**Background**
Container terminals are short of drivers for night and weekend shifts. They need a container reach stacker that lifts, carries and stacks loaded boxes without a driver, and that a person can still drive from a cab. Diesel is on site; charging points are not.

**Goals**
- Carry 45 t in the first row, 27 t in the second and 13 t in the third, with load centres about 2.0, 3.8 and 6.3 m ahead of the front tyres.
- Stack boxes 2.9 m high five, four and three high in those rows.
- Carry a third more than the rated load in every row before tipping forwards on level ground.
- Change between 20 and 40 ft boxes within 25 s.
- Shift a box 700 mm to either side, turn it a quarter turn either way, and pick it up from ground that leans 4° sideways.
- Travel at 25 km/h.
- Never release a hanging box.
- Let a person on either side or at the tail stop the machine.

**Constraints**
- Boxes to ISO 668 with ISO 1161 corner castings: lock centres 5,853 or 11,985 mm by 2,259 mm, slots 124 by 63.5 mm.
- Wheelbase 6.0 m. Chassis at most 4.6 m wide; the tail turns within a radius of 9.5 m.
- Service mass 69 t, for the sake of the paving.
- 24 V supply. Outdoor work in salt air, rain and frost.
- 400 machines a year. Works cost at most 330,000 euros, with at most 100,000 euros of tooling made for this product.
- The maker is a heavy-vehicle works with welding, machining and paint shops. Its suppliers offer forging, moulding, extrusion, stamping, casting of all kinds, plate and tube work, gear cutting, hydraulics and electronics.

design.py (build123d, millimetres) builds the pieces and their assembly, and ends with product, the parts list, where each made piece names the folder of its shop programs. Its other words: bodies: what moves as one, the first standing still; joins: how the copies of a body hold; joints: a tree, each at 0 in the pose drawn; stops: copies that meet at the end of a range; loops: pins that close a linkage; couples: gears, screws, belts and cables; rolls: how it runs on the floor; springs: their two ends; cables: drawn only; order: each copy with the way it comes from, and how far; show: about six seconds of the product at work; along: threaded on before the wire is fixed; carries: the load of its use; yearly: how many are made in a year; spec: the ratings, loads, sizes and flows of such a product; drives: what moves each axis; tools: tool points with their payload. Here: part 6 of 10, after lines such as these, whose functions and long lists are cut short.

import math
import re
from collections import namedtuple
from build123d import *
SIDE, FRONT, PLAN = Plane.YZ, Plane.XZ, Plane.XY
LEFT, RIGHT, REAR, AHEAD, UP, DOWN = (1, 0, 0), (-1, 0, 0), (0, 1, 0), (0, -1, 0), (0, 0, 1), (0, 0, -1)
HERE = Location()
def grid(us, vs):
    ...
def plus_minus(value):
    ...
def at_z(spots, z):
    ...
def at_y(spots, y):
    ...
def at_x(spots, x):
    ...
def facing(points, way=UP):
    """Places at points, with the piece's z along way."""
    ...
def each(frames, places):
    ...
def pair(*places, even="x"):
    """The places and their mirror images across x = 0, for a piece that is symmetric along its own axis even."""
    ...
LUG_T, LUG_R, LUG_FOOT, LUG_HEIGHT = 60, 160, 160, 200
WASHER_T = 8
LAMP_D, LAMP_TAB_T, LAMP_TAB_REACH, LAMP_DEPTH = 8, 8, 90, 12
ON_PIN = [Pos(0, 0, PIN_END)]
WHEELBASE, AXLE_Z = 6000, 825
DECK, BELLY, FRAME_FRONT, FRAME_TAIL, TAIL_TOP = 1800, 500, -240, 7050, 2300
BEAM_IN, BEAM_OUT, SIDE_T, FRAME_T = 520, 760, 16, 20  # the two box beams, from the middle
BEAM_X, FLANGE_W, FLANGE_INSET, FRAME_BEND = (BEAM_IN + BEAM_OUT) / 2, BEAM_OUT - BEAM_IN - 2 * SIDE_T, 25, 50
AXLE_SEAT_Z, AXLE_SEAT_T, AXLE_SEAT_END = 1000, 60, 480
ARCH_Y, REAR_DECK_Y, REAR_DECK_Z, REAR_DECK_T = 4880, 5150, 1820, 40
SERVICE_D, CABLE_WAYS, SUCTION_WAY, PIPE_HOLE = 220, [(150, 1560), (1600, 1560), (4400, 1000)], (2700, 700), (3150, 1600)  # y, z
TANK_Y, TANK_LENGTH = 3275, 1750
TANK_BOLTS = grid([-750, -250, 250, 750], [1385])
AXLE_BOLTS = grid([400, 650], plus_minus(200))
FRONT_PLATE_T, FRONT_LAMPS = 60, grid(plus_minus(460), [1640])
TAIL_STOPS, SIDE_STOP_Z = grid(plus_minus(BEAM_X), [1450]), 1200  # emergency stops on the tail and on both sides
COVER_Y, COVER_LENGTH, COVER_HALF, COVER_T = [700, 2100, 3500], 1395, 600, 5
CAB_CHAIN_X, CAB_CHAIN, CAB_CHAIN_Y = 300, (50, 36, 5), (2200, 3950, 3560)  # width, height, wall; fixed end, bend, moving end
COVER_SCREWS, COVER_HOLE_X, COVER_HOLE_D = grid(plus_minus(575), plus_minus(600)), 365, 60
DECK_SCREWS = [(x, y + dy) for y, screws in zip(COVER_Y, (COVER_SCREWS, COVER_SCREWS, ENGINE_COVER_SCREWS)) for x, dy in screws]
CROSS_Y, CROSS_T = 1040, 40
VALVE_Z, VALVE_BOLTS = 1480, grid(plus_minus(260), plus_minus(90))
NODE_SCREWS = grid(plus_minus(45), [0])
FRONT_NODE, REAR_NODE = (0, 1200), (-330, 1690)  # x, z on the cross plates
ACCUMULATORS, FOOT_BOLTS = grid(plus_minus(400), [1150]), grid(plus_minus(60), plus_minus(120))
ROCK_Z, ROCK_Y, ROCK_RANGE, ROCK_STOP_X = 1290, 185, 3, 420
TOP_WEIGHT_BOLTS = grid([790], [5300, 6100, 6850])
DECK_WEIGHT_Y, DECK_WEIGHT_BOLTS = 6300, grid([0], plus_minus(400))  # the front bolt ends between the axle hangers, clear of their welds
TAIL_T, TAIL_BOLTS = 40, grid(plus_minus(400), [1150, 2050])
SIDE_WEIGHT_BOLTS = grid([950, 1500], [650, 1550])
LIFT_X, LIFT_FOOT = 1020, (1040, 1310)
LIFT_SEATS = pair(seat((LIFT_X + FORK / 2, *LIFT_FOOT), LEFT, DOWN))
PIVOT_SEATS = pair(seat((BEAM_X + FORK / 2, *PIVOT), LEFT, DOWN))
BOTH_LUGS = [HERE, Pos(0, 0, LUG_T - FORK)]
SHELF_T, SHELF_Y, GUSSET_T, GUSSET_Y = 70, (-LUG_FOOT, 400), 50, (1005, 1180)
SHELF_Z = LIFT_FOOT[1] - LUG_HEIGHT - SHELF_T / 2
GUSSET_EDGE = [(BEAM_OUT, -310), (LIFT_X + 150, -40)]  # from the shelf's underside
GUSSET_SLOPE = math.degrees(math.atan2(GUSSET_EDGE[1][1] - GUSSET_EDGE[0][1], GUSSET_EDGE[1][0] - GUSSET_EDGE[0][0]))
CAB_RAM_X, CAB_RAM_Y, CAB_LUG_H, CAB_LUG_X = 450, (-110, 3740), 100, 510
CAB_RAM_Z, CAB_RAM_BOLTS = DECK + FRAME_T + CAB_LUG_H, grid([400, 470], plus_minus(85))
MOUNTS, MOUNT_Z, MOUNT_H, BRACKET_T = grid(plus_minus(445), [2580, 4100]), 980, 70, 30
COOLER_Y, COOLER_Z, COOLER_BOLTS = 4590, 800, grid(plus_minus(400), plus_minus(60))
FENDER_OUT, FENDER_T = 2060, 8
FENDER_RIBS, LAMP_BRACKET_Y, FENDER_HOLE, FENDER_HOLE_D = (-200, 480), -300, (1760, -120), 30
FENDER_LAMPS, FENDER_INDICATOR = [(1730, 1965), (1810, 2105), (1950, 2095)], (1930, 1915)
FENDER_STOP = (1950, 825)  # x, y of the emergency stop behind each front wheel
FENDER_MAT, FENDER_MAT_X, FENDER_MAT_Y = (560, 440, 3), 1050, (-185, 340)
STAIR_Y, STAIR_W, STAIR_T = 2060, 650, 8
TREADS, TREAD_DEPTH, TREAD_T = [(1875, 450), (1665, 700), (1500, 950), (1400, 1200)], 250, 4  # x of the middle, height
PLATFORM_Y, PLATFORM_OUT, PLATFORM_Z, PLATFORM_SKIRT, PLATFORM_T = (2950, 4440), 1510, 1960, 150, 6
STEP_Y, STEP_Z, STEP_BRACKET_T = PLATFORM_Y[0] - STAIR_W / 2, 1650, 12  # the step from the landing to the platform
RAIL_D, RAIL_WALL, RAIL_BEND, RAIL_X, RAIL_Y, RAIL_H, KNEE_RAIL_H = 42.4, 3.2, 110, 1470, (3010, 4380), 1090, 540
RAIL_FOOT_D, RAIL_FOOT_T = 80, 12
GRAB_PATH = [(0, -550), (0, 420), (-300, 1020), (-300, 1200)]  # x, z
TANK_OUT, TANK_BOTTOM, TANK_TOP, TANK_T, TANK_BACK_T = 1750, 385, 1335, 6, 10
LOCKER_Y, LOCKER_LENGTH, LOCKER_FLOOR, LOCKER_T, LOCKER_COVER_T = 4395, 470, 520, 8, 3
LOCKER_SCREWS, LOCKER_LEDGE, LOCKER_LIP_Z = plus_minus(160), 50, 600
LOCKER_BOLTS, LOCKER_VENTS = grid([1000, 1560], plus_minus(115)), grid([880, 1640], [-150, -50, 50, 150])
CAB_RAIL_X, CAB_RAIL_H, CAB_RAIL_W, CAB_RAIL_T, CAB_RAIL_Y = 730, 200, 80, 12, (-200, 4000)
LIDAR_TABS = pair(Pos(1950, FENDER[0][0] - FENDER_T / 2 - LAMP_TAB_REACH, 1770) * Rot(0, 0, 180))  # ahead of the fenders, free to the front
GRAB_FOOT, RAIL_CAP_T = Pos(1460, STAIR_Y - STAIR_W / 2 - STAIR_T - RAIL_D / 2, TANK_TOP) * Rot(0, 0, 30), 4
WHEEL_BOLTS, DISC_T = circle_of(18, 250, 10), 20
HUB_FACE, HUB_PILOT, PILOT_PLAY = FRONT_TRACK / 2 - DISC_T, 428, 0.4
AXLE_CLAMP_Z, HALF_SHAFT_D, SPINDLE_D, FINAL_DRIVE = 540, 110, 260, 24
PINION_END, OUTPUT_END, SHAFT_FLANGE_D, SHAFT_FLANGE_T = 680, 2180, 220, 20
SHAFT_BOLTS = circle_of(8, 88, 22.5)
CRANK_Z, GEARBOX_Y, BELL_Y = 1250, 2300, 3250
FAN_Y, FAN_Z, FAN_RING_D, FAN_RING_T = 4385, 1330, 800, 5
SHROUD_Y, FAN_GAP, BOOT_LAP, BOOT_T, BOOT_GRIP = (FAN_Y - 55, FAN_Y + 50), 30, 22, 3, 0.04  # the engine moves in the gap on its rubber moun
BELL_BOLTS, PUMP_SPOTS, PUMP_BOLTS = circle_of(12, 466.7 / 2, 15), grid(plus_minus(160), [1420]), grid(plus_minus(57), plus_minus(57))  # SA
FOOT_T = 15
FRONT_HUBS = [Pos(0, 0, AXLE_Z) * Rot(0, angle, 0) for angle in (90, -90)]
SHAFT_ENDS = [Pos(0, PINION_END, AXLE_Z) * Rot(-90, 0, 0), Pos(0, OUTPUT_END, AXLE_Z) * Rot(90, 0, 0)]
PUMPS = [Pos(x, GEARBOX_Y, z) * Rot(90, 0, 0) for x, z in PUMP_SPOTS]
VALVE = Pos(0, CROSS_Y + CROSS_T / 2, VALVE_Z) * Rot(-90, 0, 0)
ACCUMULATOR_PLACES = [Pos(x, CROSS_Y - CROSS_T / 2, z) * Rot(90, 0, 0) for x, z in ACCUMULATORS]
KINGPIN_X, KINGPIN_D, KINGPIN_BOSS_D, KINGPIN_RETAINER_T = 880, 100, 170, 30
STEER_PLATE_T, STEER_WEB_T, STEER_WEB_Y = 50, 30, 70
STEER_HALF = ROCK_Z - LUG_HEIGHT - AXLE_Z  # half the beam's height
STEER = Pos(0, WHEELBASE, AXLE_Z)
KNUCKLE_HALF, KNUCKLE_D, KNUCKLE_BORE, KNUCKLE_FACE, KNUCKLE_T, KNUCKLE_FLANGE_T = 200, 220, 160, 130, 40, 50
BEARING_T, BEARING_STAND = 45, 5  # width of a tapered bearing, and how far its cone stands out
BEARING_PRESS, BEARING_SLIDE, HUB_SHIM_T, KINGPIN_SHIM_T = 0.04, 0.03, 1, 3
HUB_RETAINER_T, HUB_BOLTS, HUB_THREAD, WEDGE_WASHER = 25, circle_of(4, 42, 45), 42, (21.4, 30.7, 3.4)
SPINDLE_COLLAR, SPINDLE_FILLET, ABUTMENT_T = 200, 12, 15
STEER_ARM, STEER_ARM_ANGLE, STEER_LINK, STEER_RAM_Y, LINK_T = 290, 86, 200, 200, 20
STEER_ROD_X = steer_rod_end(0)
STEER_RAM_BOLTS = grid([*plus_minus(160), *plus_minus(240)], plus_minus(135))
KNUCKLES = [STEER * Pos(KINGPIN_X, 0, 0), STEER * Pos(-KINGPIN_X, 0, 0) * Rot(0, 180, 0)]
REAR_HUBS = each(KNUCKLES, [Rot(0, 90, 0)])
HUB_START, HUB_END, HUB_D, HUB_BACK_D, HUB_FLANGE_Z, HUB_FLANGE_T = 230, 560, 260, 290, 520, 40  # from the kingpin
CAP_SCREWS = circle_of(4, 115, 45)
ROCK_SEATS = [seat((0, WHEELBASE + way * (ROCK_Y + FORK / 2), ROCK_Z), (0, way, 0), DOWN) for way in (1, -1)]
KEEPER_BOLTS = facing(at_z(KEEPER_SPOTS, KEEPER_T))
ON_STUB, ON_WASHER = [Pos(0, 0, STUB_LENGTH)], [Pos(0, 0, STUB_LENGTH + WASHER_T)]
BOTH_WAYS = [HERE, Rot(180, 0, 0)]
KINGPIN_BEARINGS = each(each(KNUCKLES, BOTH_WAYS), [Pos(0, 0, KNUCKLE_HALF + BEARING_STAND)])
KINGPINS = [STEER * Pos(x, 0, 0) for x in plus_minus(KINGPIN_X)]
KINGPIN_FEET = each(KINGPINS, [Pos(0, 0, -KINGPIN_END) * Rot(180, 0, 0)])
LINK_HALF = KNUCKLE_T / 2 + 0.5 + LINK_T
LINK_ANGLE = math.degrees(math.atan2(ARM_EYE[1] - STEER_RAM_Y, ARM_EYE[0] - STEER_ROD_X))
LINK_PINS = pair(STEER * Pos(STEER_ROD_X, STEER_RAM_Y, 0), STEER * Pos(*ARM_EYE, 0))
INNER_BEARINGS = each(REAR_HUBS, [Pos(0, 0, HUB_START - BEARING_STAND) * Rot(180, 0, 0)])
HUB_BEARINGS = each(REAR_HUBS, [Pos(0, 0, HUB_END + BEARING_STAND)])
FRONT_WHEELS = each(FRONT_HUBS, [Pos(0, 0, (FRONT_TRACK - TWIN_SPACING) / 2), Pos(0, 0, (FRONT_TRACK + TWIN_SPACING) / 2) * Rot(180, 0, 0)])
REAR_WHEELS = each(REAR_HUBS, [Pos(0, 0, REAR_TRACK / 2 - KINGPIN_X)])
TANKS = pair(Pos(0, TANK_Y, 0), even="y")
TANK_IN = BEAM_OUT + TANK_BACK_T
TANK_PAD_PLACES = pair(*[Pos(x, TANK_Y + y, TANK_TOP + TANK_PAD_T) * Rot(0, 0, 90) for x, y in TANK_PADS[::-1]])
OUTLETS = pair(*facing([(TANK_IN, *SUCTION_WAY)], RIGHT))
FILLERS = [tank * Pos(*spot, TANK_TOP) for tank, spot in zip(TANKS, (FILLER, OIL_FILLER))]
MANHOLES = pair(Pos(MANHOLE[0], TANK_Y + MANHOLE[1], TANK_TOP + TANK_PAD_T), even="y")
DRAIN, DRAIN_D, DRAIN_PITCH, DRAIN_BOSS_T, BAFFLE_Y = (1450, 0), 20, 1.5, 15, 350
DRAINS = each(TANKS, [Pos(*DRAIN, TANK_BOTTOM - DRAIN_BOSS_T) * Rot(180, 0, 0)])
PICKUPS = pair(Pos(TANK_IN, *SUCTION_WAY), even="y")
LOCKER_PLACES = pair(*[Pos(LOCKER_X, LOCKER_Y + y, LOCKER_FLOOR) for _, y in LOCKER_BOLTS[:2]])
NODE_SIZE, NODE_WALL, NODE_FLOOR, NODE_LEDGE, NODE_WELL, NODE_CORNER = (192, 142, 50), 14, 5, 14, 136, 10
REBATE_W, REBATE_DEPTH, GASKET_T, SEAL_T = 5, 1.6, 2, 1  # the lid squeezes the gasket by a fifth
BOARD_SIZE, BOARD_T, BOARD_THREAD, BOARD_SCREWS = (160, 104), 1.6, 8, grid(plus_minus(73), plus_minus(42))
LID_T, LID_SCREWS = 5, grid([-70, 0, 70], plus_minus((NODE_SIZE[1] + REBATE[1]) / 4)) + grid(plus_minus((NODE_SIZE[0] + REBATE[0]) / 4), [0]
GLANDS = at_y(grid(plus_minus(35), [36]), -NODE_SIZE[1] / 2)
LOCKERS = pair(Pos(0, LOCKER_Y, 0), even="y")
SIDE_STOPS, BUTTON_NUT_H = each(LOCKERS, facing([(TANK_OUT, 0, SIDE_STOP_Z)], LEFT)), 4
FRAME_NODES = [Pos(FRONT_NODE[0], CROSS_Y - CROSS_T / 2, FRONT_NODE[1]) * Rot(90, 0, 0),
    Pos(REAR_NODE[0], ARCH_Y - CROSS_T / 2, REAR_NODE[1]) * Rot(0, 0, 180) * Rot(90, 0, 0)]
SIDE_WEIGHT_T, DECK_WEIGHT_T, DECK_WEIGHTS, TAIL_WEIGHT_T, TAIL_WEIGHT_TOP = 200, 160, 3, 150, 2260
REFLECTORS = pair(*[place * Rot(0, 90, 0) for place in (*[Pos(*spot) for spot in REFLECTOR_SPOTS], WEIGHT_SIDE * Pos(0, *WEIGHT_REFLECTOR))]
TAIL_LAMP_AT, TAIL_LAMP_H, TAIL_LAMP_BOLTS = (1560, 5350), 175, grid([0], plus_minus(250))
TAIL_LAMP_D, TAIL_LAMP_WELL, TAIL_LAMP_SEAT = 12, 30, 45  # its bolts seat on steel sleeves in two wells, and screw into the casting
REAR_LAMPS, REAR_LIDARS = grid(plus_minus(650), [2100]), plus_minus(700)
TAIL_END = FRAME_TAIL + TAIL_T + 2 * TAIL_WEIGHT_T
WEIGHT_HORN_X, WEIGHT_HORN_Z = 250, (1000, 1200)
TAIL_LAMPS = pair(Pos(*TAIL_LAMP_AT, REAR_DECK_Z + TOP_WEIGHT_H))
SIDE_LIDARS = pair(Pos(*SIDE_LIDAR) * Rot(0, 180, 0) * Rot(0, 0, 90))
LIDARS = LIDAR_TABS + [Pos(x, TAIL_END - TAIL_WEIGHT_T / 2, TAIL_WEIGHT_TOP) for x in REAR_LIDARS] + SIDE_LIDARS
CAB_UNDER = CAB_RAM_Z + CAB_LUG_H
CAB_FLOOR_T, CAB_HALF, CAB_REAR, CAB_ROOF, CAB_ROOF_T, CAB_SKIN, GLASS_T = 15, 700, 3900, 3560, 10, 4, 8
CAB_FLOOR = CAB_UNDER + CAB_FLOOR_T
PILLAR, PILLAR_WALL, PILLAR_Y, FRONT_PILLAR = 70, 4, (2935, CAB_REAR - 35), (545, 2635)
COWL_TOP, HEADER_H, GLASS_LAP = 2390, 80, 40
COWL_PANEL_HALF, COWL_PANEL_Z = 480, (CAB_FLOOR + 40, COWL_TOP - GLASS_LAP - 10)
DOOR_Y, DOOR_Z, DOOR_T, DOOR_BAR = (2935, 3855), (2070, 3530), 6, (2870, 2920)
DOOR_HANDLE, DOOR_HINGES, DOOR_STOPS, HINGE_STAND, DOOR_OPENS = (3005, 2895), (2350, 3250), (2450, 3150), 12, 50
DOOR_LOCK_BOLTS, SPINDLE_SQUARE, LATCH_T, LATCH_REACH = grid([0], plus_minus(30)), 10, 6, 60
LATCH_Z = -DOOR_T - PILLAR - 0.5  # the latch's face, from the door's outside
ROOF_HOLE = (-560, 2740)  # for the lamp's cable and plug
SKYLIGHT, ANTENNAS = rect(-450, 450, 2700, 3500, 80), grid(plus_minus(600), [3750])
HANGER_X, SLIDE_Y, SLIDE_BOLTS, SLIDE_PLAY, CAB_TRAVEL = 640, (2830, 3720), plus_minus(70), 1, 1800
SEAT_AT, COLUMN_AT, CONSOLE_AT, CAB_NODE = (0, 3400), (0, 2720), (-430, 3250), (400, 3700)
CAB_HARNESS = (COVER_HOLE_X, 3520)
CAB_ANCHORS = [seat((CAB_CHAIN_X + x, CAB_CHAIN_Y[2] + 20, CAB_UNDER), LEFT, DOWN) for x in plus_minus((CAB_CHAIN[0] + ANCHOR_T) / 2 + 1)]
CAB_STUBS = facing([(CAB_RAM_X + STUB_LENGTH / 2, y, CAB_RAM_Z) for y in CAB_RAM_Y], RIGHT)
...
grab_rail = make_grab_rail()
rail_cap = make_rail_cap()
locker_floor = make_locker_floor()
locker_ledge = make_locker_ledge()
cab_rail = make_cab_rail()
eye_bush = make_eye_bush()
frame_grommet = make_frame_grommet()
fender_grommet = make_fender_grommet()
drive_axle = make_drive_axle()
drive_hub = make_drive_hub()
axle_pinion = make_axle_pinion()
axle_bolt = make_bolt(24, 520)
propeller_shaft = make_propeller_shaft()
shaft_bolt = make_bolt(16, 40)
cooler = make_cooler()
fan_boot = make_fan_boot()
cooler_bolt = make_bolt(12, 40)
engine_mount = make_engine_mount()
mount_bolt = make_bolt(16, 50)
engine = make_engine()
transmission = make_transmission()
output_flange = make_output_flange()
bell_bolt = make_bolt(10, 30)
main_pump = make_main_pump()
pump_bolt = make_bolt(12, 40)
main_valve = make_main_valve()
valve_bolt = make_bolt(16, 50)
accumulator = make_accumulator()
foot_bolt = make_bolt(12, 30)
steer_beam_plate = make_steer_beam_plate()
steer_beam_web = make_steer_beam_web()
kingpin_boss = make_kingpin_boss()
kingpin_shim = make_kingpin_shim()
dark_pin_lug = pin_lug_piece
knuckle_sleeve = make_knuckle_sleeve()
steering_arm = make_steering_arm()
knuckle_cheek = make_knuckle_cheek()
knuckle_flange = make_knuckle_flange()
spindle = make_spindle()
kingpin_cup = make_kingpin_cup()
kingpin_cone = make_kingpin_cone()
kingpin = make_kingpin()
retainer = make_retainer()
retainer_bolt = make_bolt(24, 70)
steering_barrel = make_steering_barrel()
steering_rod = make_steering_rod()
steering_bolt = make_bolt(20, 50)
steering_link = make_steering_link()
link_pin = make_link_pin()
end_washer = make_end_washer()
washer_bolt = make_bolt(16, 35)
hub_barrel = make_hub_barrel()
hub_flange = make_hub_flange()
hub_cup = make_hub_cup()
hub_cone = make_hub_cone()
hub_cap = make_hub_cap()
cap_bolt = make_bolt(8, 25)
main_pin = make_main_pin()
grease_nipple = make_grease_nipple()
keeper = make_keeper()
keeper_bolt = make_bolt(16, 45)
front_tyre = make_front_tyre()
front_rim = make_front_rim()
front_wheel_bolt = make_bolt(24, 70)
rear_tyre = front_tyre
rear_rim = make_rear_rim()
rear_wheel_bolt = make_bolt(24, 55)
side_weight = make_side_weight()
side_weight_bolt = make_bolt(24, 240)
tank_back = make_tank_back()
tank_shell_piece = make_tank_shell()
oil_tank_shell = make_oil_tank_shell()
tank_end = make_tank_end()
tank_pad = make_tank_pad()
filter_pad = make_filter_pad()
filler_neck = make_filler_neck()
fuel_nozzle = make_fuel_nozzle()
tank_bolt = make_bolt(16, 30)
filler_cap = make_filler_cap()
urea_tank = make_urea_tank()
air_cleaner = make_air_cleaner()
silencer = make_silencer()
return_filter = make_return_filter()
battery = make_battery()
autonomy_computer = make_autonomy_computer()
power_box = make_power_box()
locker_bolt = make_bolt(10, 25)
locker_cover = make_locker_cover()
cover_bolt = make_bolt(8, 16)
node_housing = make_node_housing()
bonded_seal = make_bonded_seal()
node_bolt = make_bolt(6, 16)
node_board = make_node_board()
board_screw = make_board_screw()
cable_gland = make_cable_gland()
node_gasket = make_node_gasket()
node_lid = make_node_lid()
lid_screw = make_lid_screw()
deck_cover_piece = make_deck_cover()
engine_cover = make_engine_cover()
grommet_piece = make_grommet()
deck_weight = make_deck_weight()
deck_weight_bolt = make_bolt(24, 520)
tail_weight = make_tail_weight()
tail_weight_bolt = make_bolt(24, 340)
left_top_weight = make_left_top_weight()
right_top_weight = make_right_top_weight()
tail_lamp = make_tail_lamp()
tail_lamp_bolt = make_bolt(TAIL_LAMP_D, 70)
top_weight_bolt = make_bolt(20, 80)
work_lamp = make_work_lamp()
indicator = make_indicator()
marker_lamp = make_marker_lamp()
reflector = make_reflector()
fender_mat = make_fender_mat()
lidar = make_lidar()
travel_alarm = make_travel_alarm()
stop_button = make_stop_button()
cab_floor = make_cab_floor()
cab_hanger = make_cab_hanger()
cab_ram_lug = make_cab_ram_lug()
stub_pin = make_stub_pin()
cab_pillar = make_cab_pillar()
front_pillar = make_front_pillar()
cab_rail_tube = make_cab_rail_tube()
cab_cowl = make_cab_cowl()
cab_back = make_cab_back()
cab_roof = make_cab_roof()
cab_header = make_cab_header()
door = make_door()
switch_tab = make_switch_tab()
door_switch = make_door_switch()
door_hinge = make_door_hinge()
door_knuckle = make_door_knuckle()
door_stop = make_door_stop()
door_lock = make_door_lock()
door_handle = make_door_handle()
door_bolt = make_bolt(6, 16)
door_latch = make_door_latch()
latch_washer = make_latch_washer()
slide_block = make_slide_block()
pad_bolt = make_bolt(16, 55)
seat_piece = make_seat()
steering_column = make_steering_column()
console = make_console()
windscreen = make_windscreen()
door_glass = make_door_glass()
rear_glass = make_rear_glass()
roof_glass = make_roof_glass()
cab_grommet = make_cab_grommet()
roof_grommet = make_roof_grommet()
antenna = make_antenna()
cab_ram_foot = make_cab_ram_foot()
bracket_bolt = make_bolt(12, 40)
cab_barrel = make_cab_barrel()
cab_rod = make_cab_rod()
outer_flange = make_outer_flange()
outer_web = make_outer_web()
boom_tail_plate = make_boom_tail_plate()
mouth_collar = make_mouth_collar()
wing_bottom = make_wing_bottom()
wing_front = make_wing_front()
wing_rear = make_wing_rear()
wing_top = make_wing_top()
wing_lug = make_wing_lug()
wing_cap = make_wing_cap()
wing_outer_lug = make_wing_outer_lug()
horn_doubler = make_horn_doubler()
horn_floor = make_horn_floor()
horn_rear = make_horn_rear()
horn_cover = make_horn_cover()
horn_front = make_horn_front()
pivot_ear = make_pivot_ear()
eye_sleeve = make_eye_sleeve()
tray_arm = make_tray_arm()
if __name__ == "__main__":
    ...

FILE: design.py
    bulkhead = make_bulkhead()
    nose_cheek = make_nose_cheek()
    nose_back = make_nose_back()
    nose_leg = make_nose_leg()
    nose_face = make_nose_face()
    nose_diaphragm = make_nose_diaphragm()
    nose_top = make_nose_top()
    leg_flange = make_leg_flange()
    nose_ear = make_nose_ear()
    tube_arm = make_tube_arm()
    carrier_tube = make_carrier_tube()
    corner_pad = make_corner_pad()
    long_slide_bolt = make_bolt(10, 50)
    boom_pad = make_boom_pad()
    telescope_barrel = make_telescope_barrel()
    telescope_rod = make_telescope_rod()
    signal_lamp = make_signal_lamp()
    drag_chain = make_drag_chain()
    chain_bolt = make_bolt(8, 12)
    inclinometer = make_inclinometer()
    beacon = make_beacon()
    lift_barrel = make_lift_barrel()
    lift_rod = make_lift_rod()
    main_bottom = make_main_bottom()
    guide_strip = make_guide_strip()
    guide_block = make_guide_block()
    guide_bolt = make_bolt(16, 45)
    middle_web = make_middle_web()
    chain_rail = make_chain_rail()
    shelf_leg = make_shelf_leg()
    motor_shelf = make_motor_shelf()
    main_front_web = make_main_front_web()
    main_rear_web = make_main_rear_web()
    main_top = make_main_top()
    beam_doubler = make_beam_doubler()
    mouth_diaphragm = make_mouth_diaphragm()
    web_doubler = make_web_doubler()
    main_collar = make_main_collar()
    shift_post_piece = make_shift_post()
    post_gusset = make_post_gusset()
    mouth_sill = make_mouth_sill()
    extension_stop = make_extension_stop()
    stop_dog = make_stop_dog()
    hatch = make_hatch()
    carrier_top = make_carrier_top()
    ring_seat = make_ring_seat()
    tilt_stop = make_tilt_stop()
    carrier_front_wall = make_carrier_front_wall()
    carrier_rear_wall = make_carrier_rear_wall()
    carrier_rib = make_carrier_rib()
    carrier_brow = make_carrier_brow()
    middle_rib = make_middle_rib()
    slide_pad = make_slide_pad()
    pad_cover = make_pad_cover()
    carrier_grommet = make_carrier_grommet()
    cradle_side = make_cradle_side()
    cradle_bridge = make_cradle_bridge()

    bridge_doubler = make_bridge_doubler()
    bridge_rib = make_bridge_rib()
    shift_lug = make_shift_lug()
    cradle_post = make_cradle_post()
    cradle_pad = make_cradle_pad()
    cradle_bolt = make_bolt(10, 55)
    roof_bolt = make_bolt(10, 45)
    tilt_shaft = make_tilt_shaft()
    tilt_rail = make_tilt_rail()
    shaft_washer = make_shaft_washer()
    tilt_bolt = make_bolt(20, 65)
    shift_barrel = make_shift_barrel()
    shift_rod = make_shift_rod()
    spreader_valve = make_spreader_valve()
    extension_flange = make_extension_flange()
    extension_web = make_extension_web()
    extension_rack = make_extension_rack()
    inner_end_plate = make_inner_end_plate()
    lock_guide = make_lock_guide()
    end_beam_floor = make_end_beam_floor()
    gable_flange = make_gable_flange()
    outer_end_plate = make_outer_end_plate()
    lifting_eye = lashing_lug
    beam_pad = make_beam_pad()
    beam_shim = make_beam_shim()
    slide_shim = make_slide_shim()
    edge_pad = make_edge_pad()
    edge_shim = make_edge_shim()
    edge_screw = make_edge_screw()
    tail_pad_bolt = make_bolt(10, 65)
    slide_bolt = make_bolt(10, 35)
    landing_spring = make_landing_spring()
    landing_pin = make_landing_pin()
    landing_collar = make_landing_collar()
    collar_bolt = make_bolt(8, 40)
    twistlock = make_twistlock()
    lock_crank = make_lock_crank()
    lock_nut = make_lock_nut()
    bar_sleeve = make_bar_sleeve()
    lock_bar = make_lock_bar()
    bar_lug = make_bar_lug()
    crank_pin = make_crank_pin()
    lock_barrel = make_lock_barrel()
    lock_rod = make_lock_rod()
    lock_bolt = make_bolt(10, 30)
    landing_switch = make_landing_switch()
    corner_cover = make_corner_cover()
    camera = make_camera()
    sill_bolt = make_bolt(10, 90)
    extension_motor = make_extension_motor()
    drive_sprocket = make_drive_sprocket()
    idler_housing = make_idler_housing()
    idler_sprocket = make_idler_sprocket()
    extension_chain = make_extension_chain()
    motor_guard = make_motor_guard()
    outer_race = make_outer_race()
    inner_race = make_inner_race()
    ring_bolt = make_bolt(20, 140)
    yoke_plate = make_yoke_plate()
    yoke_seat = make_yoke_seat()
    yoke_lug = make_yoke_lug()
    yoke_horn = make_yoke_horn()
    damper_pin = make_damper_pin()
    yoke_bolt = make_bolt(24, 110)
    slew_drive = make_slew_drive()
    slew_pinion = make_slew_pinion()
    slew_rotor = make_slew_rotor()
    damper_barrel = make_damper_barrel()
    damper_rod = make_damper_rod()
    chain_anchor = make_chain_anchor()
    weight_seat = make_weight_seat()
    weight_horn = make_weight_horn()
    step_bracket = make_step_bracket()
    link_bush = make_link_bush()
    abutment_ring = make_abutment_ring()
    hub_shim = make_hub_shim()
    hub_retainer = make_hub_retainer()
    wedge_washer = make_wedge_washer()
    hub_bolt = make_bolt(20, 65)
    inner_hub_cup = make_inner_hub_cup()
    inner_hub_cone = make_inner_hub_cone()
    tank_baffle = make_tank_baffle()
    fuel_pickup = make_fuel_pickup()
    oil_pickup = make_oil_pickup()
    drain_boss = make_drain_boss()
    drain_plug = make_drain_plug()
    manhole_ring = make_manhole_ring()
    cleaning_cover = make_cleaning_cover()
    oil_breather = make_oil_breather()
    cab_chain = make_cab_chain()
    roof_doubler = make_roof_doubler()
    wing_cheek = make_wing_cheek()
    wing_rib = make_wing_rib()
    pad_insert = make_pad_insert()
    pad_shim = make_pad_shim()
    side_shim = make_side_shim()
    tilt_seat = make_tilt_seat()
    tilt_boss = make_tilt_boss()
    tilt_bush = make_tilt_bush()
    beam_chain = make_beam_chain()
    chain_trough = make_chain_trough()
    trough_glide = make_trough_glide()
    end_web = make_end_web()
    end_shelf = make_end_shelf()
    guide_nose = make_guide_nose()
    nose_ring = make_nose_ring()
    lock_seat = make_lock_seat()
    lock_ball = make_lock_ball()
    lock_washer = make_lock_washer()
    switch_nut = make_switch_nut()
    button_nut = make_button_nut()
    cowl_panel = make_cowl_panel()
    gable_cap = make_gable_cap()
    corner_facing = make_corner_facing()
    end_rib = make_end_rib()

    assembly = Compound(children=[
        *[place * axle_seat for place in pair(Pos(0, 0, AXLE_SEAT_Z + AXLE_SEAT_T / 2), even="z")],  # Axle seat
        Pos(0, FRAME_FRONT - FRONT_PLATE_T / 2, 0) * front_plate,  # Front plate
        *[place * inner_side_plate for place in pair(Pos(BEAM_IN + SIDE_T / 2, 0, 0))],  # Inner side plate
        Pos(0, CROSS_Y, 0) * cross_plate,  # Cross plate
        Pos(0, ARCH_Y - CROSS_T, 0) * rear_cross_plate,  # Rear cross plate
        Pos(0, 0, REAR_DECK_Z - REAR_DECK_T / 2) * rear_deck,  # Rear deck
        Pos(0, 4520, DECK + 10) * Rot(-14, 0, 0) * tower_tie,  # Tower tie
        *[place * top_flange for place in pair(Pos(BEAM_X, 0, DECK - FRAME_T / 2), even="z")],  # Top flange
        *[place * belly_flange for place in pair(Pos(BEAM_X, 0, 0))],  # Belly flange
        *[place * arch_flange for place in pair(Pos(BEAM_X, 0, 0))],  # Arch flange
        *[place * tower_front_flange for place in pair(Pos(BEAM_X, 0, 0))],  # Tower front flange
        *[place * tower_rear_flange for place in pair(Pos(BEAM_X, 0, 0))],  # Tower rear flange
        *[place * tail_flange for place in pair(Pos(BEAM_X, 0, TAIL_TOP - FLANGE_INSET))],  # Tail flange
        *[place * diaphragm_piece for place in pair(Pos(BEAM_X, GUSSET_Y[0], 0), even="y")],  # Diaphragm
        *[place * rear_diaphragm for place in pair(Pos(BEAM_X, GUSSET_Y[1], 0), even="y")],  # Rear diaphragm
        *[place * shelf_backer for place in pair(Pos(BEAM_X, 0, SHELF_Z), even="z")],  # Shelf backer
        *[place * outer_side_plate for place in pair(Pos(BEAM_OUT - SIDE_T / 2, 0, 0))],  # Outer side plate
        *[place * pin_boss for place in each(PIVOT_SEATS, BOTH_LUGS)],  # Pin boss
        Pos(0, FRAME_TAIL + TAIL_T / 2, 0) * tail_plate,  # Tail plate
        *[place * axle_hanger for place in [Pos(0, WHEELBASE + y, ROCK_Z) for y in plus_minus(ROCK_Y)]],  # Axle hanger
        *[place * hanger_sleeve for place in facing([(0, WHEELBASE + y, ROCK_Z) for y in plus_minus(ROCK_Y)], REAR)],  # Hanger sleeve
        *[place * lift_shelf for place in pair(Pos(0, LIFT_FOOT[0], SHELF_Z), even="z")],  # Lift shelf
        *[place * lift_gusset for place in pair(*[Pos(0, y, SHELF_Z - SHELF_T / 2) for y in GUSSET_Y], even="y")],  # Lift gusset
        *[place * lift_floor for place in pair(Pos(BEAM_OUT, sum(GUSSET_Y) / 2, SHELF_Z - SHELF_T / 2 + GUSSET_EDGE[0][1]) * Rot(0, -GUSSET_SLOPE, 0), even="y")],  # Lift floor
        *[place * pin_lug_piece for place in each(LIFT_SEATS, BOTH_LUGS[::-1])],  # Pin lug
        *[place * mount_bracket for place in pair(*facing(at_z(MOUNTS[:2], MOUNT_Z - BRACKET_T / 2)), even="y")],  # Mount bracket
        Pos(0, COOLER_Y, COOLER_Z - FRAME_T / 2) * cooler_bearer,  # Cooler bearer
        Pos(0, 0, DECK - FRAME_T / 2) * front_deck,  # Front deck
        *[place * lashing_lug for place in pair(Pos(BEAM_IN + 30, FRAME_FRONT - FRONT_PLATE_T, DECK - 70))],  # Lashing lug
        *[place * weight_bracket for place in pair(Pos(0, ARCH_Y - TAIL_T / 2, 0), even="y")],  # Weight bracket
        *[place * weight_seat for place in pair(Pos(0, ARCH_Y - TAIL_T, REAR_DECK_Z - REAR_DECK_T / 2), even="z")],  # Weight seat
        *[place * weight_horn for place in [Pos(x, FRAME_TAIL + TAIL_T, 0) for x in plus_minus(WEIGHT_HORN_X)]],  # Weight horn
        *[place * fender_rib for place in pair(*[on_fender(y) * Pos(0, 0, -FENDER_T / 2) for y in FENDER_RIBS], even="y")],  # Fender rib
        *[place * fender for place in pair(Pos((FENDER_OUT + BEAM_OUT) / 2, 0, 0))],  # Fender
        *[place * fender_skirt for place in pair(Pos(FENDER_OUT + FENDER_T / 2, 0, 0))],  # Fender skirt
        *[place * lamp_bracket for place in pair(Pos(0, LAMP_BRACKET_Y, 0), even="y")],  # Lamp bracket
        *[place * sensor_tab for place in LIDAR_TABS + SIDE_LIDARS],  # Sensor tab
        *[place * stair_cheek for place in [Pos(0, STAIR_Y + y, 0) for y in plus_minus((STAIR_W + STAIR_T) / 2)]],  # Stair cheek
        Pos(0, STAIR_Y, 0) * stair_back,  # Stair back
        *[place * tread for place in [*[Pos(x, STAIR_Y, z) for x, z in TREADS], Pos(BEAM_OUT + TREAD_DEPTH / 2, STEP_Y, STEP_Z)]],  # Tread
        *[place * step_bracket for place in [Pos(0, STEP_Y + y, 0) for y in plus_minus(STAIR_W / 2 - 20)]],  # Step bracket
        *[place * platform_arm for place in [Pos(0, y, PLATFORM_Z - PLATFORM_T) for y in (3350, 4250)]],  # Platform arm
        Pos((PLATFORM_OUT + BEAM_OUT) / 2, 0, 0) * platform,  # Platform
        Pos(PLATFORM_OUT + PLATFORM_T / 2, 0, 0) * platform_skirt,  # Platform skirt
        *[place * rail_foot for place in [Pos(RAIL_X, y, PLATFORM_Z) for y in RAIL_Y]],  # Rail foot
        Pos(RAIL_X, 0, PLATFORM_Z + RAIL_FOOT_T) * handrail,  # Handrail
        Pos(RAIL_X, sum(RAIL_Y) / 2, PLATFORM_Z + KNEE_RAIL_H) * knee_rail,  # Knee rail
        GRAB_FOOT * grab_rail,  # Grab rail
        GRAB_FOOT * Pos(GRAB_PATH[-1][0], 0, GRAB_PATH[-1][1]) * rail_cap,  # Rail cap
        *[place * locker_floor for place in pair(Pos(0, LOCKER_Y, 0), even="y")],  # Locker floor
        *[place * locker_ledge for place in pair(Pos(BEAM_OUT + LOCKER_LEDGE / 2, LOCKER_Y, TANK_TOP - LOCKER_COVER_T - FRAME_T / 2))],  # Locker ledge
        *[place * cab_rail for place in pair(Pos(CAB_RAIL_X, sum(CAB_RAIL_Y) / 2, DECK + CAB_RAIL_H / 2) * Rot(0, 0, 180), even="y")],  # Cab rail
        *[place * eye_bush for place in facing([(0, WHEELBASE + y, ROCK_Z) for y in plus_minus(ROCK_Y)], REAR)],  # Eye bush
        *[place * frame_grommet for place in pair(*facing(at_x([*CABLE_WAYS, SUCTION_WAY], BEAM_IN) + at_x(CABLE_WAYS, BEAM_OUT - SIDE_T), LEFT))],  # Frame grommet
        *[place * fender_grommet for place in pair(on_fender(FENDER_HOLE[1]) * Pos(FENDER_HOLE[0], 0, -FENDER_T / 2))],  # Fender grommet
        Pos(0, 0, AXLE_Z) * drive_axle,  # Drive axle
        *[place * drive_hub for place in FRONT_HUBS],  # Drive hub
        *[place * axle_pinion for place in SHAFT_ENDS[:1]],  # Axle pinion
        *[place * axle_bolt for place in pair(*facing(at_z(AXLE_BOLTS, AXLE_CLAMP_Z), DOWN))],  # Axle bolt
        SHAFT_ENDS[0] * Pos(0, 0, (OUTPUT_END - PINION_END) / 2) * propeller_shaft,  # Propeller shaft
        *[place * shaft_bolt for place in each(SHAFT_ENDS[:1], facing(at_z(SHAFT_BOLTS, SHAFT_FLANGE_T)))],  # Shaft bolt
        Pos(0, COOLER_Y, COOLER_Z) * cooler,  # Cooler
        *[place * cooler_bolt for place in facing([(x, COOLER_Y + y, COOLER_Z - FRAME_T) for x, y in COOLER_BOLTS], DOWN)],  # Cooler bolt
        *[place * engine_mount for place in facing(at_z(MOUNTS, MOUNT_Z))],  # Engine mount
        *[place * mount_bolt for place in facing(at_z(MOUNTS, MOUNT_Z - BRACKET_T), DOWN)],  # Mount bolt
        HERE * engine,  # Engine
        Pos(0, SHROUD_Y[1], FAN_Z) * Rot(-90, 0, 0) * fan_boot,  # Fan boot
        HERE * transmission,  # Transmission
        *[place * output_flange for place in SHAFT_ENDS[1:]],  # Output flange
        *[place * bell_bolt for place in facing([(x, BELL_Y - FOOT_T, CRANK_Z + z) for x, z in BELL_BOLTS], AHEAD)],  # Bell bolt
        *[place * main_pump for place in PUMPS],  # Main pump
        *[place * pump_bolt for place in each(PUMPS, facing(at_z(PUMP_BOLTS, FOOT_T)))],  # Pump bolt
        *[place * mount_bolt for place in facing(at_z(MOUNTS, MOUNT_Z + MOUNT_H + BRACKET_T))],  # Mount bolt
        *[place * shaft_bolt for place in each(SHAFT_ENDS[1:], facing(at_z(SHAFT_BOLTS, SHAFT_FLANGE_T)))],  # Shaft bolt
        VALVE * main_valve,  # Main valve
        *[place * valve_bolt for place in each([VALVE], facing(at_z(VALVE_BOLTS, FRAME_T)))],  # Valve bolt
        *[place * accumulator for place in ACCUMULATOR_PLACES],  # Accumulator
        *[place * foot_bolt for place in each(ACCUMULATOR_PLACES, facing(at_z(FOOT_BOLTS, FOOT_T)))],  # Foot bolt
        STEER * Pos(0, 0, STEER_PLATE_T / 2 - STEER_HALF) * steer_beam_plate,  # Steer beam plate
        *[place * steer_beam_web for place in [STEER * Pos(0, y, 0) for y in plus_minus(STEER_WEB_Y)]],  # Steer beam web
        STEER * Pos(0, 0, STEER_HALF - STEER_PLATE_T / 2) * steer_beam_plate,  # Steer beam plate
        *[place * kingpin_boss for place in each(KNUCKLES, BOTH_WAYS)],  # Kingpin boss
        *[place * dark_pin_lug for place in each(ROCK_SEATS, BOTH_LUGS[::-1])],  # Dark pin lug
        *[place * knuckle_sleeve for place in KNUCKLES],  # Knuckle sleeve
        *[place * steering_arm for place in each(KNUCKLES, [Rot(0, 0, STEER_ARM_ANGLE)])],  # Steering arm
        *[place * link_bush for place in LINK_PINS[1::2]],  # Link bush
        *[place * knuckle_cheek for place in each(KNUCKLES, [Pos(0, 0, z) for z in plus_minus(125)])],  # Knuckle cheek
        *[place * knuckle_flange for place in each(REAR_HUBS, [Pos(0, 0, KNUCKLE_FACE)])],  # Knuckle flange
        *[place * spindle for place in REAR_HUBS],  # Spindle
        *[place * kingpin_cup for place in KINGPIN_BEARINGS],  # Kingpin cup
        *[place * kingpin_cone for place in KINGPIN_BEARINGS],  # Kingpin cone
        *[place * kingpin_shim for place in KINGPIN_BEARINGS],  # Kingpin shim
        *[place * kingpin for place in KINGPINS],  # Kingpin
        *[place * retainer for place in KINGPIN_FEET],  # Retainer
        *[place * retainer_bolt for place in each(KINGPIN_FEET, [Pos(0, 0, KINGPIN_RETAINER_T)])],  # Retainer bolt
        STEER * Pos(0, STEER_RAM_Y, 0) * steering_barrel,  # Steering barrel
        STEER * Pos(0, STEER_RAM_Y, 0) * steering_rod,  # Steering rod
        *[place * steering_bolt for place in each([STEER], facing(at_y(STEER_RAM_BOLTS, STEER_WEB_Y + STEER_WEB_T / 2 + 25), REAR))],  # Steering bolt
        *[place * steering_link for place in pair(*[STEER * Pos(STEER_ROD_X, STEER_RAM_Y, z) * Rot(0, 0, LINK_ANGLE) for z in plus_minus(LINK_HALF - LINK_T / 2)], even="y")],  # Steering link
        *[place * link_pin for place in LINK_PINS],  # Link pin
        *[place * end_washer for place in each(LINK_PINS, [Pos(0, 0, -LINK_HALF) * Rot(180, 0, 0)])],  # End washer
        *[place * washer_bolt for place in each(LINK_PINS, [Pos(0, 0, -LINK_HALF - WASHER_T) * Rot(180, 0, 0)])],  # Washer bolt
        *[place * hub_barrel for place in REAR_HUBS],  # Hub barrel
        *[place * hub_flange for place in each(REAR_HUBS, [Pos(0, 0, HUB_FLANGE_Z)])],  # Hub flange
        *[place * abutment_ring for place in each(REAR_HUBS, [Pos(0, 0, HUB_START - BEARING_STAND - ABUTMENT_T)])],  # Abutment ring
        *[place * inner_hub_cup for place in INNER_BEARINGS],  # Inner hub cup
        *[place * inner_hub_cone for place in INNER_BEARINGS],  # Inner hub cone
        *[place * hub_cup for place in HUB_BEARINGS],  # Hub cup
        *[place * hub_cone for place in HUB_BEARINGS],  # Hub cone
        *[place * hub_shim for place in each(HUB_BEARINGS, [Pos(0, 0, -HUB_SHIM_T)])],  # Hub shim
        *[place * hub_retainer for place in HUB_BEARINGS],  # Hub retainer
        *[place * wedge_washer for place in each(HUB_BEARINGS, facing(at_z(HUB_BOLTS, HUB_RETAINER_T)))],  # Wedge washer
        *[place * hub_bolt for place in each(HUB_BEARINGS, facing(at_z(HUB_BOLTS, HUB_RETAINER_T + WEDGE_WASHER[2])))],  # Hub bolt
        *[place * hub_cap for place in each(REAR_HUBS, [Pos(0, 0, HUB_END)])],  # Hub cap
        *[place * cap_bolt for place in each(REAR_HUBS, facing(at_z(CAP_SCREWS, HUB_END + 12)))],  # Cap bolt
        *[place * main_pin for place in ROCK_SEATS],  # Main pin
        *[place * grease_nipple for place in each(ROCK_SEATS, ON_PIN)],  # Grease nipple
        *[place * keeper for place in ROCK_SEATS],  # Keeper
        *[place * keeper_bolt for place in each(ROCK_SEATS, KEEPER_BOLTS)],  # Keeper bolt
        *[place * front_tyre for place in FRONT_WHEELS],  # Front tyre
        *[place * front_rim for place in FRONT_WHEELS],  # Front rim
        *[place * front_wheel_bolt for place in each(FRONT_HUBS, facing(at_z(WHEEL_BOLTS, HUB_FACE + 2 * DISC_T)))],  # Front wheel bolt
        *[place * rear_tyre for place in REAR_WHEELS],  # Rear tyre
        *[place * rear_rim for place in REAR_WHEELS],  # Rear rim

        *[place * rear_wheel_bolt for place in each(REAR_HUBS, facing(at_z(WHEEL_BOLTS, HUB_FLANGE_Z + DISC_T)))],  # Rear wheel bolt
        *[place * side_weight for place in pair(Pos(0, ARCH_Y - TAIL_T - SIDE_WEIGHT_T / 2, 0), even="y")],  # Side weight
        *[place * side_weight_bolt for place in pair(*facing(at_y(SIDE_WEIGHT_BOLTS, ARCH_Y - TAIL_T - SIDE_WEIGHT_T), AHEAD))],  # Side weight bolt
        *[place * tank_back for place in pair(Pos(BEAM_OUT + TANK_BACK_T / 2, TANK_Y, 0))],  # Tank back
        *[place * tank_shell_piece for place in TANKS[:1]],  # Tank shell
        *[place * oil_tank_shell for place in TANKS[1:]],  # Oil tank shell
        *[place * tank_end for place in each(TANKS, [Pos(0, y, 0) for y in plus_minus(TANK_LENGTH / 2 - 2 * TANK_T)])],  # Tank end
        *[place * tank_pad for place in TANK_PAD_PLACES[:3]],  # Tank pad
        *[place * filter_pad for place in TANK_PAD_PLACES[3:]],  # Filter pad
        *[place * filler_neck for place in FILLERS],  # Filler neck
        *[place * filler_neck for place in OUTLETS[1:]],  # Filler neck
        *[place * fuel_nozzle for place in OUTLETS[:1]],  # Fuel nozzle
        *[place * tank_baffle for place in pair(Pos(0, TANK_Y + BAFFLE_Y, 0), even="y")],  # Tank baffle
        *[place * fuel_pickup for place in PICKUPS[:1]],  # Fuel pickup
        *[place * oil_pickup for place in PICKUPS[1:]],  # Oil pickup
        *[place * drain_boss for place in DRAINS],  # Drain boss
        *[place * drain_plug for place in DRAINS],  # Drain plug
        *[place * manhole_ring for place in MANHOLES],  # Manhole ring
        *[place * cleaning_cover for place in MANHOLES],  # Cleaning cover
        *[place * tank_bolt for place in pair(*facing([(TANK_IN, TANK_Y + y, z) for y, z in TANK_BOLTS], LEFT))],  # Tank bolt
        *[place * filler_cap for place in FILLERS[:1]],  # Filler cap
        *[place * oil_breather for place in FILLERS[1:]],  # Oil breather
        *[place * urea_tank for place in TANK_PAD_PLACES[:1]],  # Urea tank
        *[place * air_cleaner for place in TANK_PAD_PLACES[1:2]],  # Air cleaner
        *[place * silencer for place in TANK_PAD_PLACES[2:3]],  # Silencer
        *[place * return_filter for place in TANK_PAD_PLACES[3:]],  # Return filter
        *[place * foot_bolt for place in each(TANK_PAD_PLACES, facing(at_z(FOOT_BOLTS, FOOT_T)))],  # Foot bolt
        *[place * battery for place in LOCKER_PLACES[:2]],  # Battery
        *[place * autonomy_computer for place in LOCKER_PLACES[2:3]],  # Autonomy computer
        *[place * power_box for place in LOCKER_PLACES[3:]],  # Power box
        *[place * locker_bolt for place in pair(*facing([(x, LOCKER_Y + y, LOCKER_FLOOR - LOCKER_T) for x, y in LOCKER_BOLTS], DOWN))],  # Locker bolt
        *[place * locker_cover for place in LOCKERS],  # Locker cover
        *[place * cover_bolt for place in each(LOCKERS, facing(at_x(grid(LOCKER_SCREWS, [LOCKER_LIP_Z]), TANK_OUT), LEFT) + facing(at_z(grid([BEAM_OUT + LOCKER_LEDGE / 2], LOCKER_SCREWS), TANK_TOP)))],  # Cover bolt
        *[place * node_housing for place in FRAME_NODES],  # Node housing
        *[place * bonded_seal for place in each(FRAME_NODES, facing(at_z(NODE_SCREWS, NODE_FLOOR)))],  # Bonded seal
        *[place * node_bolt for place in each(FRAME_NODES, facing(at_z(NODE_SCREWS, NODE_FLOOR + SEAL_T)))],  # Node bolt
        *[place * node_board for place in each(FRAME_NODES, [Pos(0, 0, NODE_LEDGE)])],  # Node board
        *[place * board_screw for place in each(FRAME_NODES, facing(at_z(BOARD_SCREWS, NODE_LEDGE + BOARD_T)))],  # Board screw
        *[place * cable_gland for place in each(FRAME_NODES, facing(GLANDS, AHEAD))],  # Cable gland
        *[place * node_gasket for place in each(FRAME_NODES, [Pos(0, 0, NODE_SIZE[2] - REBATE_DEPTH)])],  # Node gasket
        *[place * node_lid for place in each(FRAME_NODES, [Pos(0, 0, NODE_SIZE[2])])],  # Node lid
        *[place * lid_screw for place in each(FRAME_NODES, facing(at_z(LID_SCREWS, NODE_SIZE[2] + LID_T)))],  # Lid screw
        *[place * deck_cover_piece for place in [Pos(0, y, DECK) for y in COVER_Y[:2]]],  # Deck cover
        Pos(0, COVER_Y[2], DECK) * engine_cover,  # Engine cover
        *[place * grommet_piece for place in [Pos(COVER_HOLE_X, y, DECK) for y in COVER_Y]],  # Grommet
        *[place * cab_chain for place in [Pos(CAB_CHAIN_X, 0, 0)]],  # Cab chain
        *[place * locker_bolt for place in [Pos(x, y, DECK + COVER_T) for x, y in DECK_SCREWS]],  # Locker bolt
        *[place * deck_weight for place in [Pos(0, DECK_WEIGHT_Y, REAR_DECK_Z + k * DECK_WEIGHT_T) for k in range(DECK_WEIGHTS)]],  # Deck weight
        *[place * deck_weight_bolt for place in [Pos(x, DECK_WEIGHT_Y + y, REAR_DECK_Z + DECK_WEIGHTS * DECK_WEIGHT_T) for x, y in DECK_WEIGHT_BOLTS]],  # Deck weight bolt
        *[place * tail_weight for place in [Pos(0, TAIL_END - k * TAIL_WEIGHT_T, 0) for k in (1.5, 0.5)]],  # Tail weight
        *[place * tail_weight_bolt for place in facing(at_y(TAIL_BOLTS, TAIL_END), REAR)],  # Tail weight bolt
        Pos(0, 0, REAR_DECK_Z) * left_top_weight,  # Left top weight
        Pos(0, 0, REAR_DECK_Z) * right_top_weight,  # Right top weight
        *[place * tail_lamp for place in TAIL_LAMPS],  # Tail lamp
        *[place * tail_lamp_bolt for place in each(TAIL_LAMPS, facing(at_z(TAIL_LAMP_BOLTS, TAIL_LAMP_SEAT)))],  # Tail lamp bolt
        *[place * top_weight_bolt for place in pair(*facing(at_z(TOP_WEIGHT_BOLTS, REAR_DECK_Z - REAR_DECK_T), DOWN))],  # Top weight bolt
        *[place * work_lamp for place in pair(*facing(at_y(FENDER_LAMPS, LAMP_BRACKET_Y - LAMP_TAB_T / 2), AHEAD)) + facing(at_y(REAR_LAMPS, TAIL_END), REAR)],  # Work lamp
        *[place * indicator for place in pair(*facing(at_y([FENDER_INDICATOR], LAMP_BRACKET_Y - LAMP_TAB_T / 2), AHEAD))],  # Indicator
        *[place * marker_lamp for place in facing(at_y(FRONT_LAMPS, FRAME_FRONT - FRONT_PLATE_T), AHEAD)],  # Marker lamp
        *[place * reflector for place in REFLECTORS],  # Reflector
        *[place * fender_mat for place in pair(*[on_fender(y) * Pos(FENDER_MAT_X, 0, FENDER_T / 2) for y in FENDER_MAT_Y])],  # Fender mat
        *[place * lidar for place in LIDARS],  # Lidar
        Pos(0, ARCH_Y - CROSS_T / 2, REAR_NODE[1]) * Rot(-90, 0, 0) * travel_alarm,  # Travel alarm
        *[place * stop_button for place in pair(on_fender(FENDER_STOP[1]) * Pos(FENDER_STOP[0], 0, FENDER_T / 2)) + facing(at_y(TAIL_STOPS, TAIL_END), REAR) + SIDE_STOPS],  # Stop button
        *[place * button_nut for place in each(SIDE_STOPS, facing([(0, 0, -LOCKER_COVER_T)], DOWN))],  # Button nut
        Pos(0, 0, CAB_UNDER) * cab_floor,  # Cab floor
        *[place * cab_hanger for place in pair(Pos(HANGER_X - FRAME_T / 2, 0, 0))],  # Cab hanger
        *[place * chain_anchor for place in CAB_ANCHORS],  # Chain anchor
        Pos(CAB_LUG_X, CAB_RAM_Y[1], CAB_RAM_Z) * Rot(180, 0, 0) * cab_ram_lug,  # Cab ram lug
        *[place * stub_pin for place in CAB_STUBS[1:]],  # Stub pin
        *[place * cab_pillar for place in pair(*[Pos(CAB_HALF - PILLAR / 2, y, CAB_FLOOR) for y in PILLAR_Y])],  # Cab pillar
        *[place * front_pillar for place in pair(Pos(*FRONT_PILLAR, CAB_FLOOR))],  # Front pillar
        *[place * cab_rail_tube for place in pair(*[Pos(CAB_HALF - PILLAR / 2, sum(PILLAR_Y) / 2, z) for z in (CAB_FLOOR + PILLAR / 2, CAB_ROOF - PILLAR / 2)])],  # Cab rail tube
        Pos(0, 0, CAB_FLOOR) * cab_cowl,  # Cab cowl
        Pos(0, 0, COWL_PANEL_Z[0]) * cowl_panel,  # Cowl panel
        Pos(0, CAB_REAR + CAB_SKIN / 2, 0) * cab_back,  # Cab back
        Pos(0, 0, CAB_ROOF) * cab_roof,  # Cab roof
        Pos(0, 0, CAB_ROOF) * cab_header,  # Cab header
        CAB_LAMP * lamp_tab,  # Lamp tab
        *[place * switch_tab for place in pair(Pos(*DOOR_SWITCH) * Pos(LAMP_TAB_T / 2, 0, 0))],  # Switch tab
        *[place * door_switch for place in DOOR_SWITCHES],  # Door switch
        *[place * door for place in pair(Pos(CAB_HALF + DOOR_T / 2, 0, 0))],  # Door
        *[place * door_hinge for place in HINGE_PLACES],  # Door hinge
        *[place * door_knuckle for place in HINGE_PLACES],  # Door knuckle
        *[place * door_stop for place in pair(*[Pos(CAB_HALF + HINGE_STAND, DOOR_Y[1] + HINGE_STAND, z) for z in DOOR_STOPS], even="z")],  # Door stop
        *[place * door_lock for place in DOOR_LOCKS],  # Door lock
        *[place * door_handle for place in DOOR_LOCKS],  # Door handle
        *[place * door_bolt for place in each(DOOR_LOCKS, facing(at_z(DOOR_LOCK_BOLTS, -DOOR_T), DOWN))],  # Door bolt
        *[place * door_latch for place in each(DOOR_LOCKS, [Pos(0, 0, LATCH_Z)])],  # Door latch
        *[place * latch_washer for place in LATCH_BACKS],  # Latch washer
        *[place * door_bolt for place in each(LATCH_BACKS, [Pos(0, 0, 1.6)])],  # Door bolt
        *[place * slide_block for place in SLIDE_BLOCKS],  # Slide block
        *[place * pad_bolt for place in each(SLIDE_BLOCKS, facing(at_z(grid([0], SLIDE_BOLTS), -FRAME_T), DOWN))],  # Pad bolt
        Pos(*SEAT_AT, CAB_FLOOR) * seat_piece,  # Seat
        Pos(*COLUMN_AT, CAB_FLOOR) * steering_column,  # Steering column
        Pos(*CONSOLE_AT, CAB_FLOOR) * console,  # Console
        *[place * foot_bolt for place in facing([(a + x, b + y, CAB_UNDER) for a, b in (SEAT_AT, COLUMN_AT, CONSOLE_AT) for x, y in FOOT_BOLTS], DOWN)],  # Foot bolt
        *[place * node_housing for place in CAB_NODES],  # Node housing
        *[place * bonded_seal for place in each(CAB_NODES, facing(at_z(NODE_SCREWS, NODE_FLOOR)))],  # Bonded seal
        *[place * node_bolt for place in each(CAB_NODES, facing(at_z(NODE_SCREWS, NODE_FLOOR + SEAL_T)))],  # Node bolt
        *[place * node_board for place in each(CAB_NODES, [Pos(0, 0, NODE_LEDGE)])],  # Node board
        *[place * board_screw for place in each(CAB_NODES, facing(at_z(BOARD_SCREWS, NODE_LEDGE + BOARD_T)))],  # Board screw
        *[place * cable_gland for place in each(CAB_NODES, facing(GLANDS, AHEAD))],  # Cable gland
        *[place * node_gasket for place in each(CAB_NODES, [Pos(0, 0, NODE_SIZE[2] - REBATE_DEPTH)])],  # Node gasket
        *[place * node_lid for place in each(CAB_NODES, [Pos(0, 0, NODE_SIZE[2])])],  # Node lid
        *[place * lid_screw for place in each(CAB_NODES, facing(at_z(LID_SCREWS, NODE_SIZE[2] + LID_T)))],  # Lid screw
        Pos(0, 0, COWL_TOP - GLASS_LAP) * windscreen,  # Windscreen
        *[place * door_glass for place in pair(Pos(CAB_HALF + DOOR_T + 2.5, 0, 0))],  # Door glass
        Pos(0, CAB_REAR + CAB_SKIN, 0) * rear_glass,  # Rear glass
        Pos(0, 0, CAB_ROOF + CAB_ROOF_T) * roof_glass,  # Roof glass
        Pos(*CAB_HARNESS, CAB_UNDER) * cab_grommet,  # Cab grommet
        Pos(*ROOF_HOLE, CAB_ROOF) * roof_grommet,  # Roof grommet
        *[place * antenna for place in facing(at_z(ANTENNAS, CAB_ROOF + CAB_ROOF_T))],  # Antenna
        CAB_LAMP * work_lamp,  # Work lamp
        Pos(0, CAB_RAM_Y[0], DECK) * cab_ram_foot,  # Cab ram foot
        Pos(CAB_LUG_X, CAB_RAM_Y[0], CAB_RAM_Z) * cab_ram_lug,  # Cab ram lug
        *[place * stub_pin for place in CAB_STUBS[:1]],  # Stub pin
        *[place * bracket_bolt for place in facing([(x, CAB_RAM_Y[0] + y, DECK + FRAME_T) for x, y in CAB_RAM_BOLTS])],  # Bracket bolt
        *[place * cab_barrel for place in CAB_RAM_PLACES[:1]],  # Cab barrel
        *[place * cab_rod for place in CAB_RAM_PLACES[1:]],  # Cab rod
        *[place * end_washer for place in each(CAB_STUBS, ON_STUB)],  # End washer
        *[place * washer_bolt for place in each(CAB_STUBS, ON_WASHER)],  # Washer bolt
        BOOM * Pos(0, 0, OUTER_Z[0] + OUTER_FLANGE_T / 2) * outer_flange,  # Outer flange
        *[place * outer_web for place in pair(BOOM * Pos(OUTER_WEB - BOOM_WEB_T / 2, 0, 0))],  # Outer web
        BOOM * Pos(0, TELESCOPE_EYES[0] - LUG_HEIGHT - BOOM_TAIL_T / 2, 0) * boom_tail_plate,  # Boom tail plate
        *[place * dark_pin_lug for place in each(TELESCOPE_SEATS[:1], BOTH_LUGS)],  # Dark pin lug
        BOOM * Pos(0, 0, OUTER_Z[1] - OUTER_FLANGE_T / 2) * outer_flange,  # Outer flange
        *[place * mouth_collar for place in [BOOM * Pos(0, y, 0) for y in COLLAR_Y]],  # Mouth collar
        *[place * roof_doubler for place in [BOOM * Pos(0, 0, OUTER_Z[1])]],  # Roof doubler
        *[place * wing_bottom for place in facet_pair(WING_BOTTOM)],  # Wing bottom
        *[place * wing_front for place in facet_pair(WING_FRONT)],  # Wing front
        *[place * wing_rear for place in facet_pair(WING_REAR)],  # Wing rear
        *[place * wing_top for place in facet_pair(WING_TOP)],  # Wing top
        *[place * wing_lug for place in pair(BOOM * SIDE.location * Pos(*LIFT_TOP, WING_TIP_X + LUG_T / 2), even="z")],  # Wing lug
        *[place * wing_cap for place in pair(BOOM * Pos(0, LIFT_TOP[0], LIFT_TOP[1] + WING_CAP_Z + WING_CAP_T / 2), even="z")],  # Wing cap
        *[place * wing_cheek for place in pair(*[BOOM * Pos(0, y, LIFT_TOP[1]) for y in WING_RIB_Y], even="y")],  # Wing cheek
        *[place * wing_rib for place in pair(*[BOOM * Pos(0, y, 0) for y in WING_RIB_Y], even="y")],  # Wing rib
        *[place * wing_outer_lug for place in WING_SEATS],  # Wing outer lug
        *[place * horn_doubler for place in pair(BOOM * Pos(OUTER_WEB + DOUBLER_T / 2, 0, 0))],  # Horn doubler
        *[place * horn_floor for place in pair(BOOM * Pos(0, 0, HORN_Z + HORN_T / 2), even="z")],  # Horn floor
        *[place * horn_rear for place in facet_pair(HORN_REAR)],  # Horn rear
        *[place * horn_cover for place in facet_pair(HORN_COVER)],  # Horn cover
        *[place * horn_front for place in facet_pair(HORN_FRONT)],  # Horn front
        *[place * pivot_ear for place in pair(BOOM * Pos(BEAM_X, 0, 0))],  # Pivot ear
        *[place * eye_sleeve for place in each(PIVOT_SEATS, IN_FORK)],  # Eye sleeve
        *[place * tray_arm for place in [BOOM * Pos(0, y, 0) for y in TRAY_ARMS]],  # Tray arm
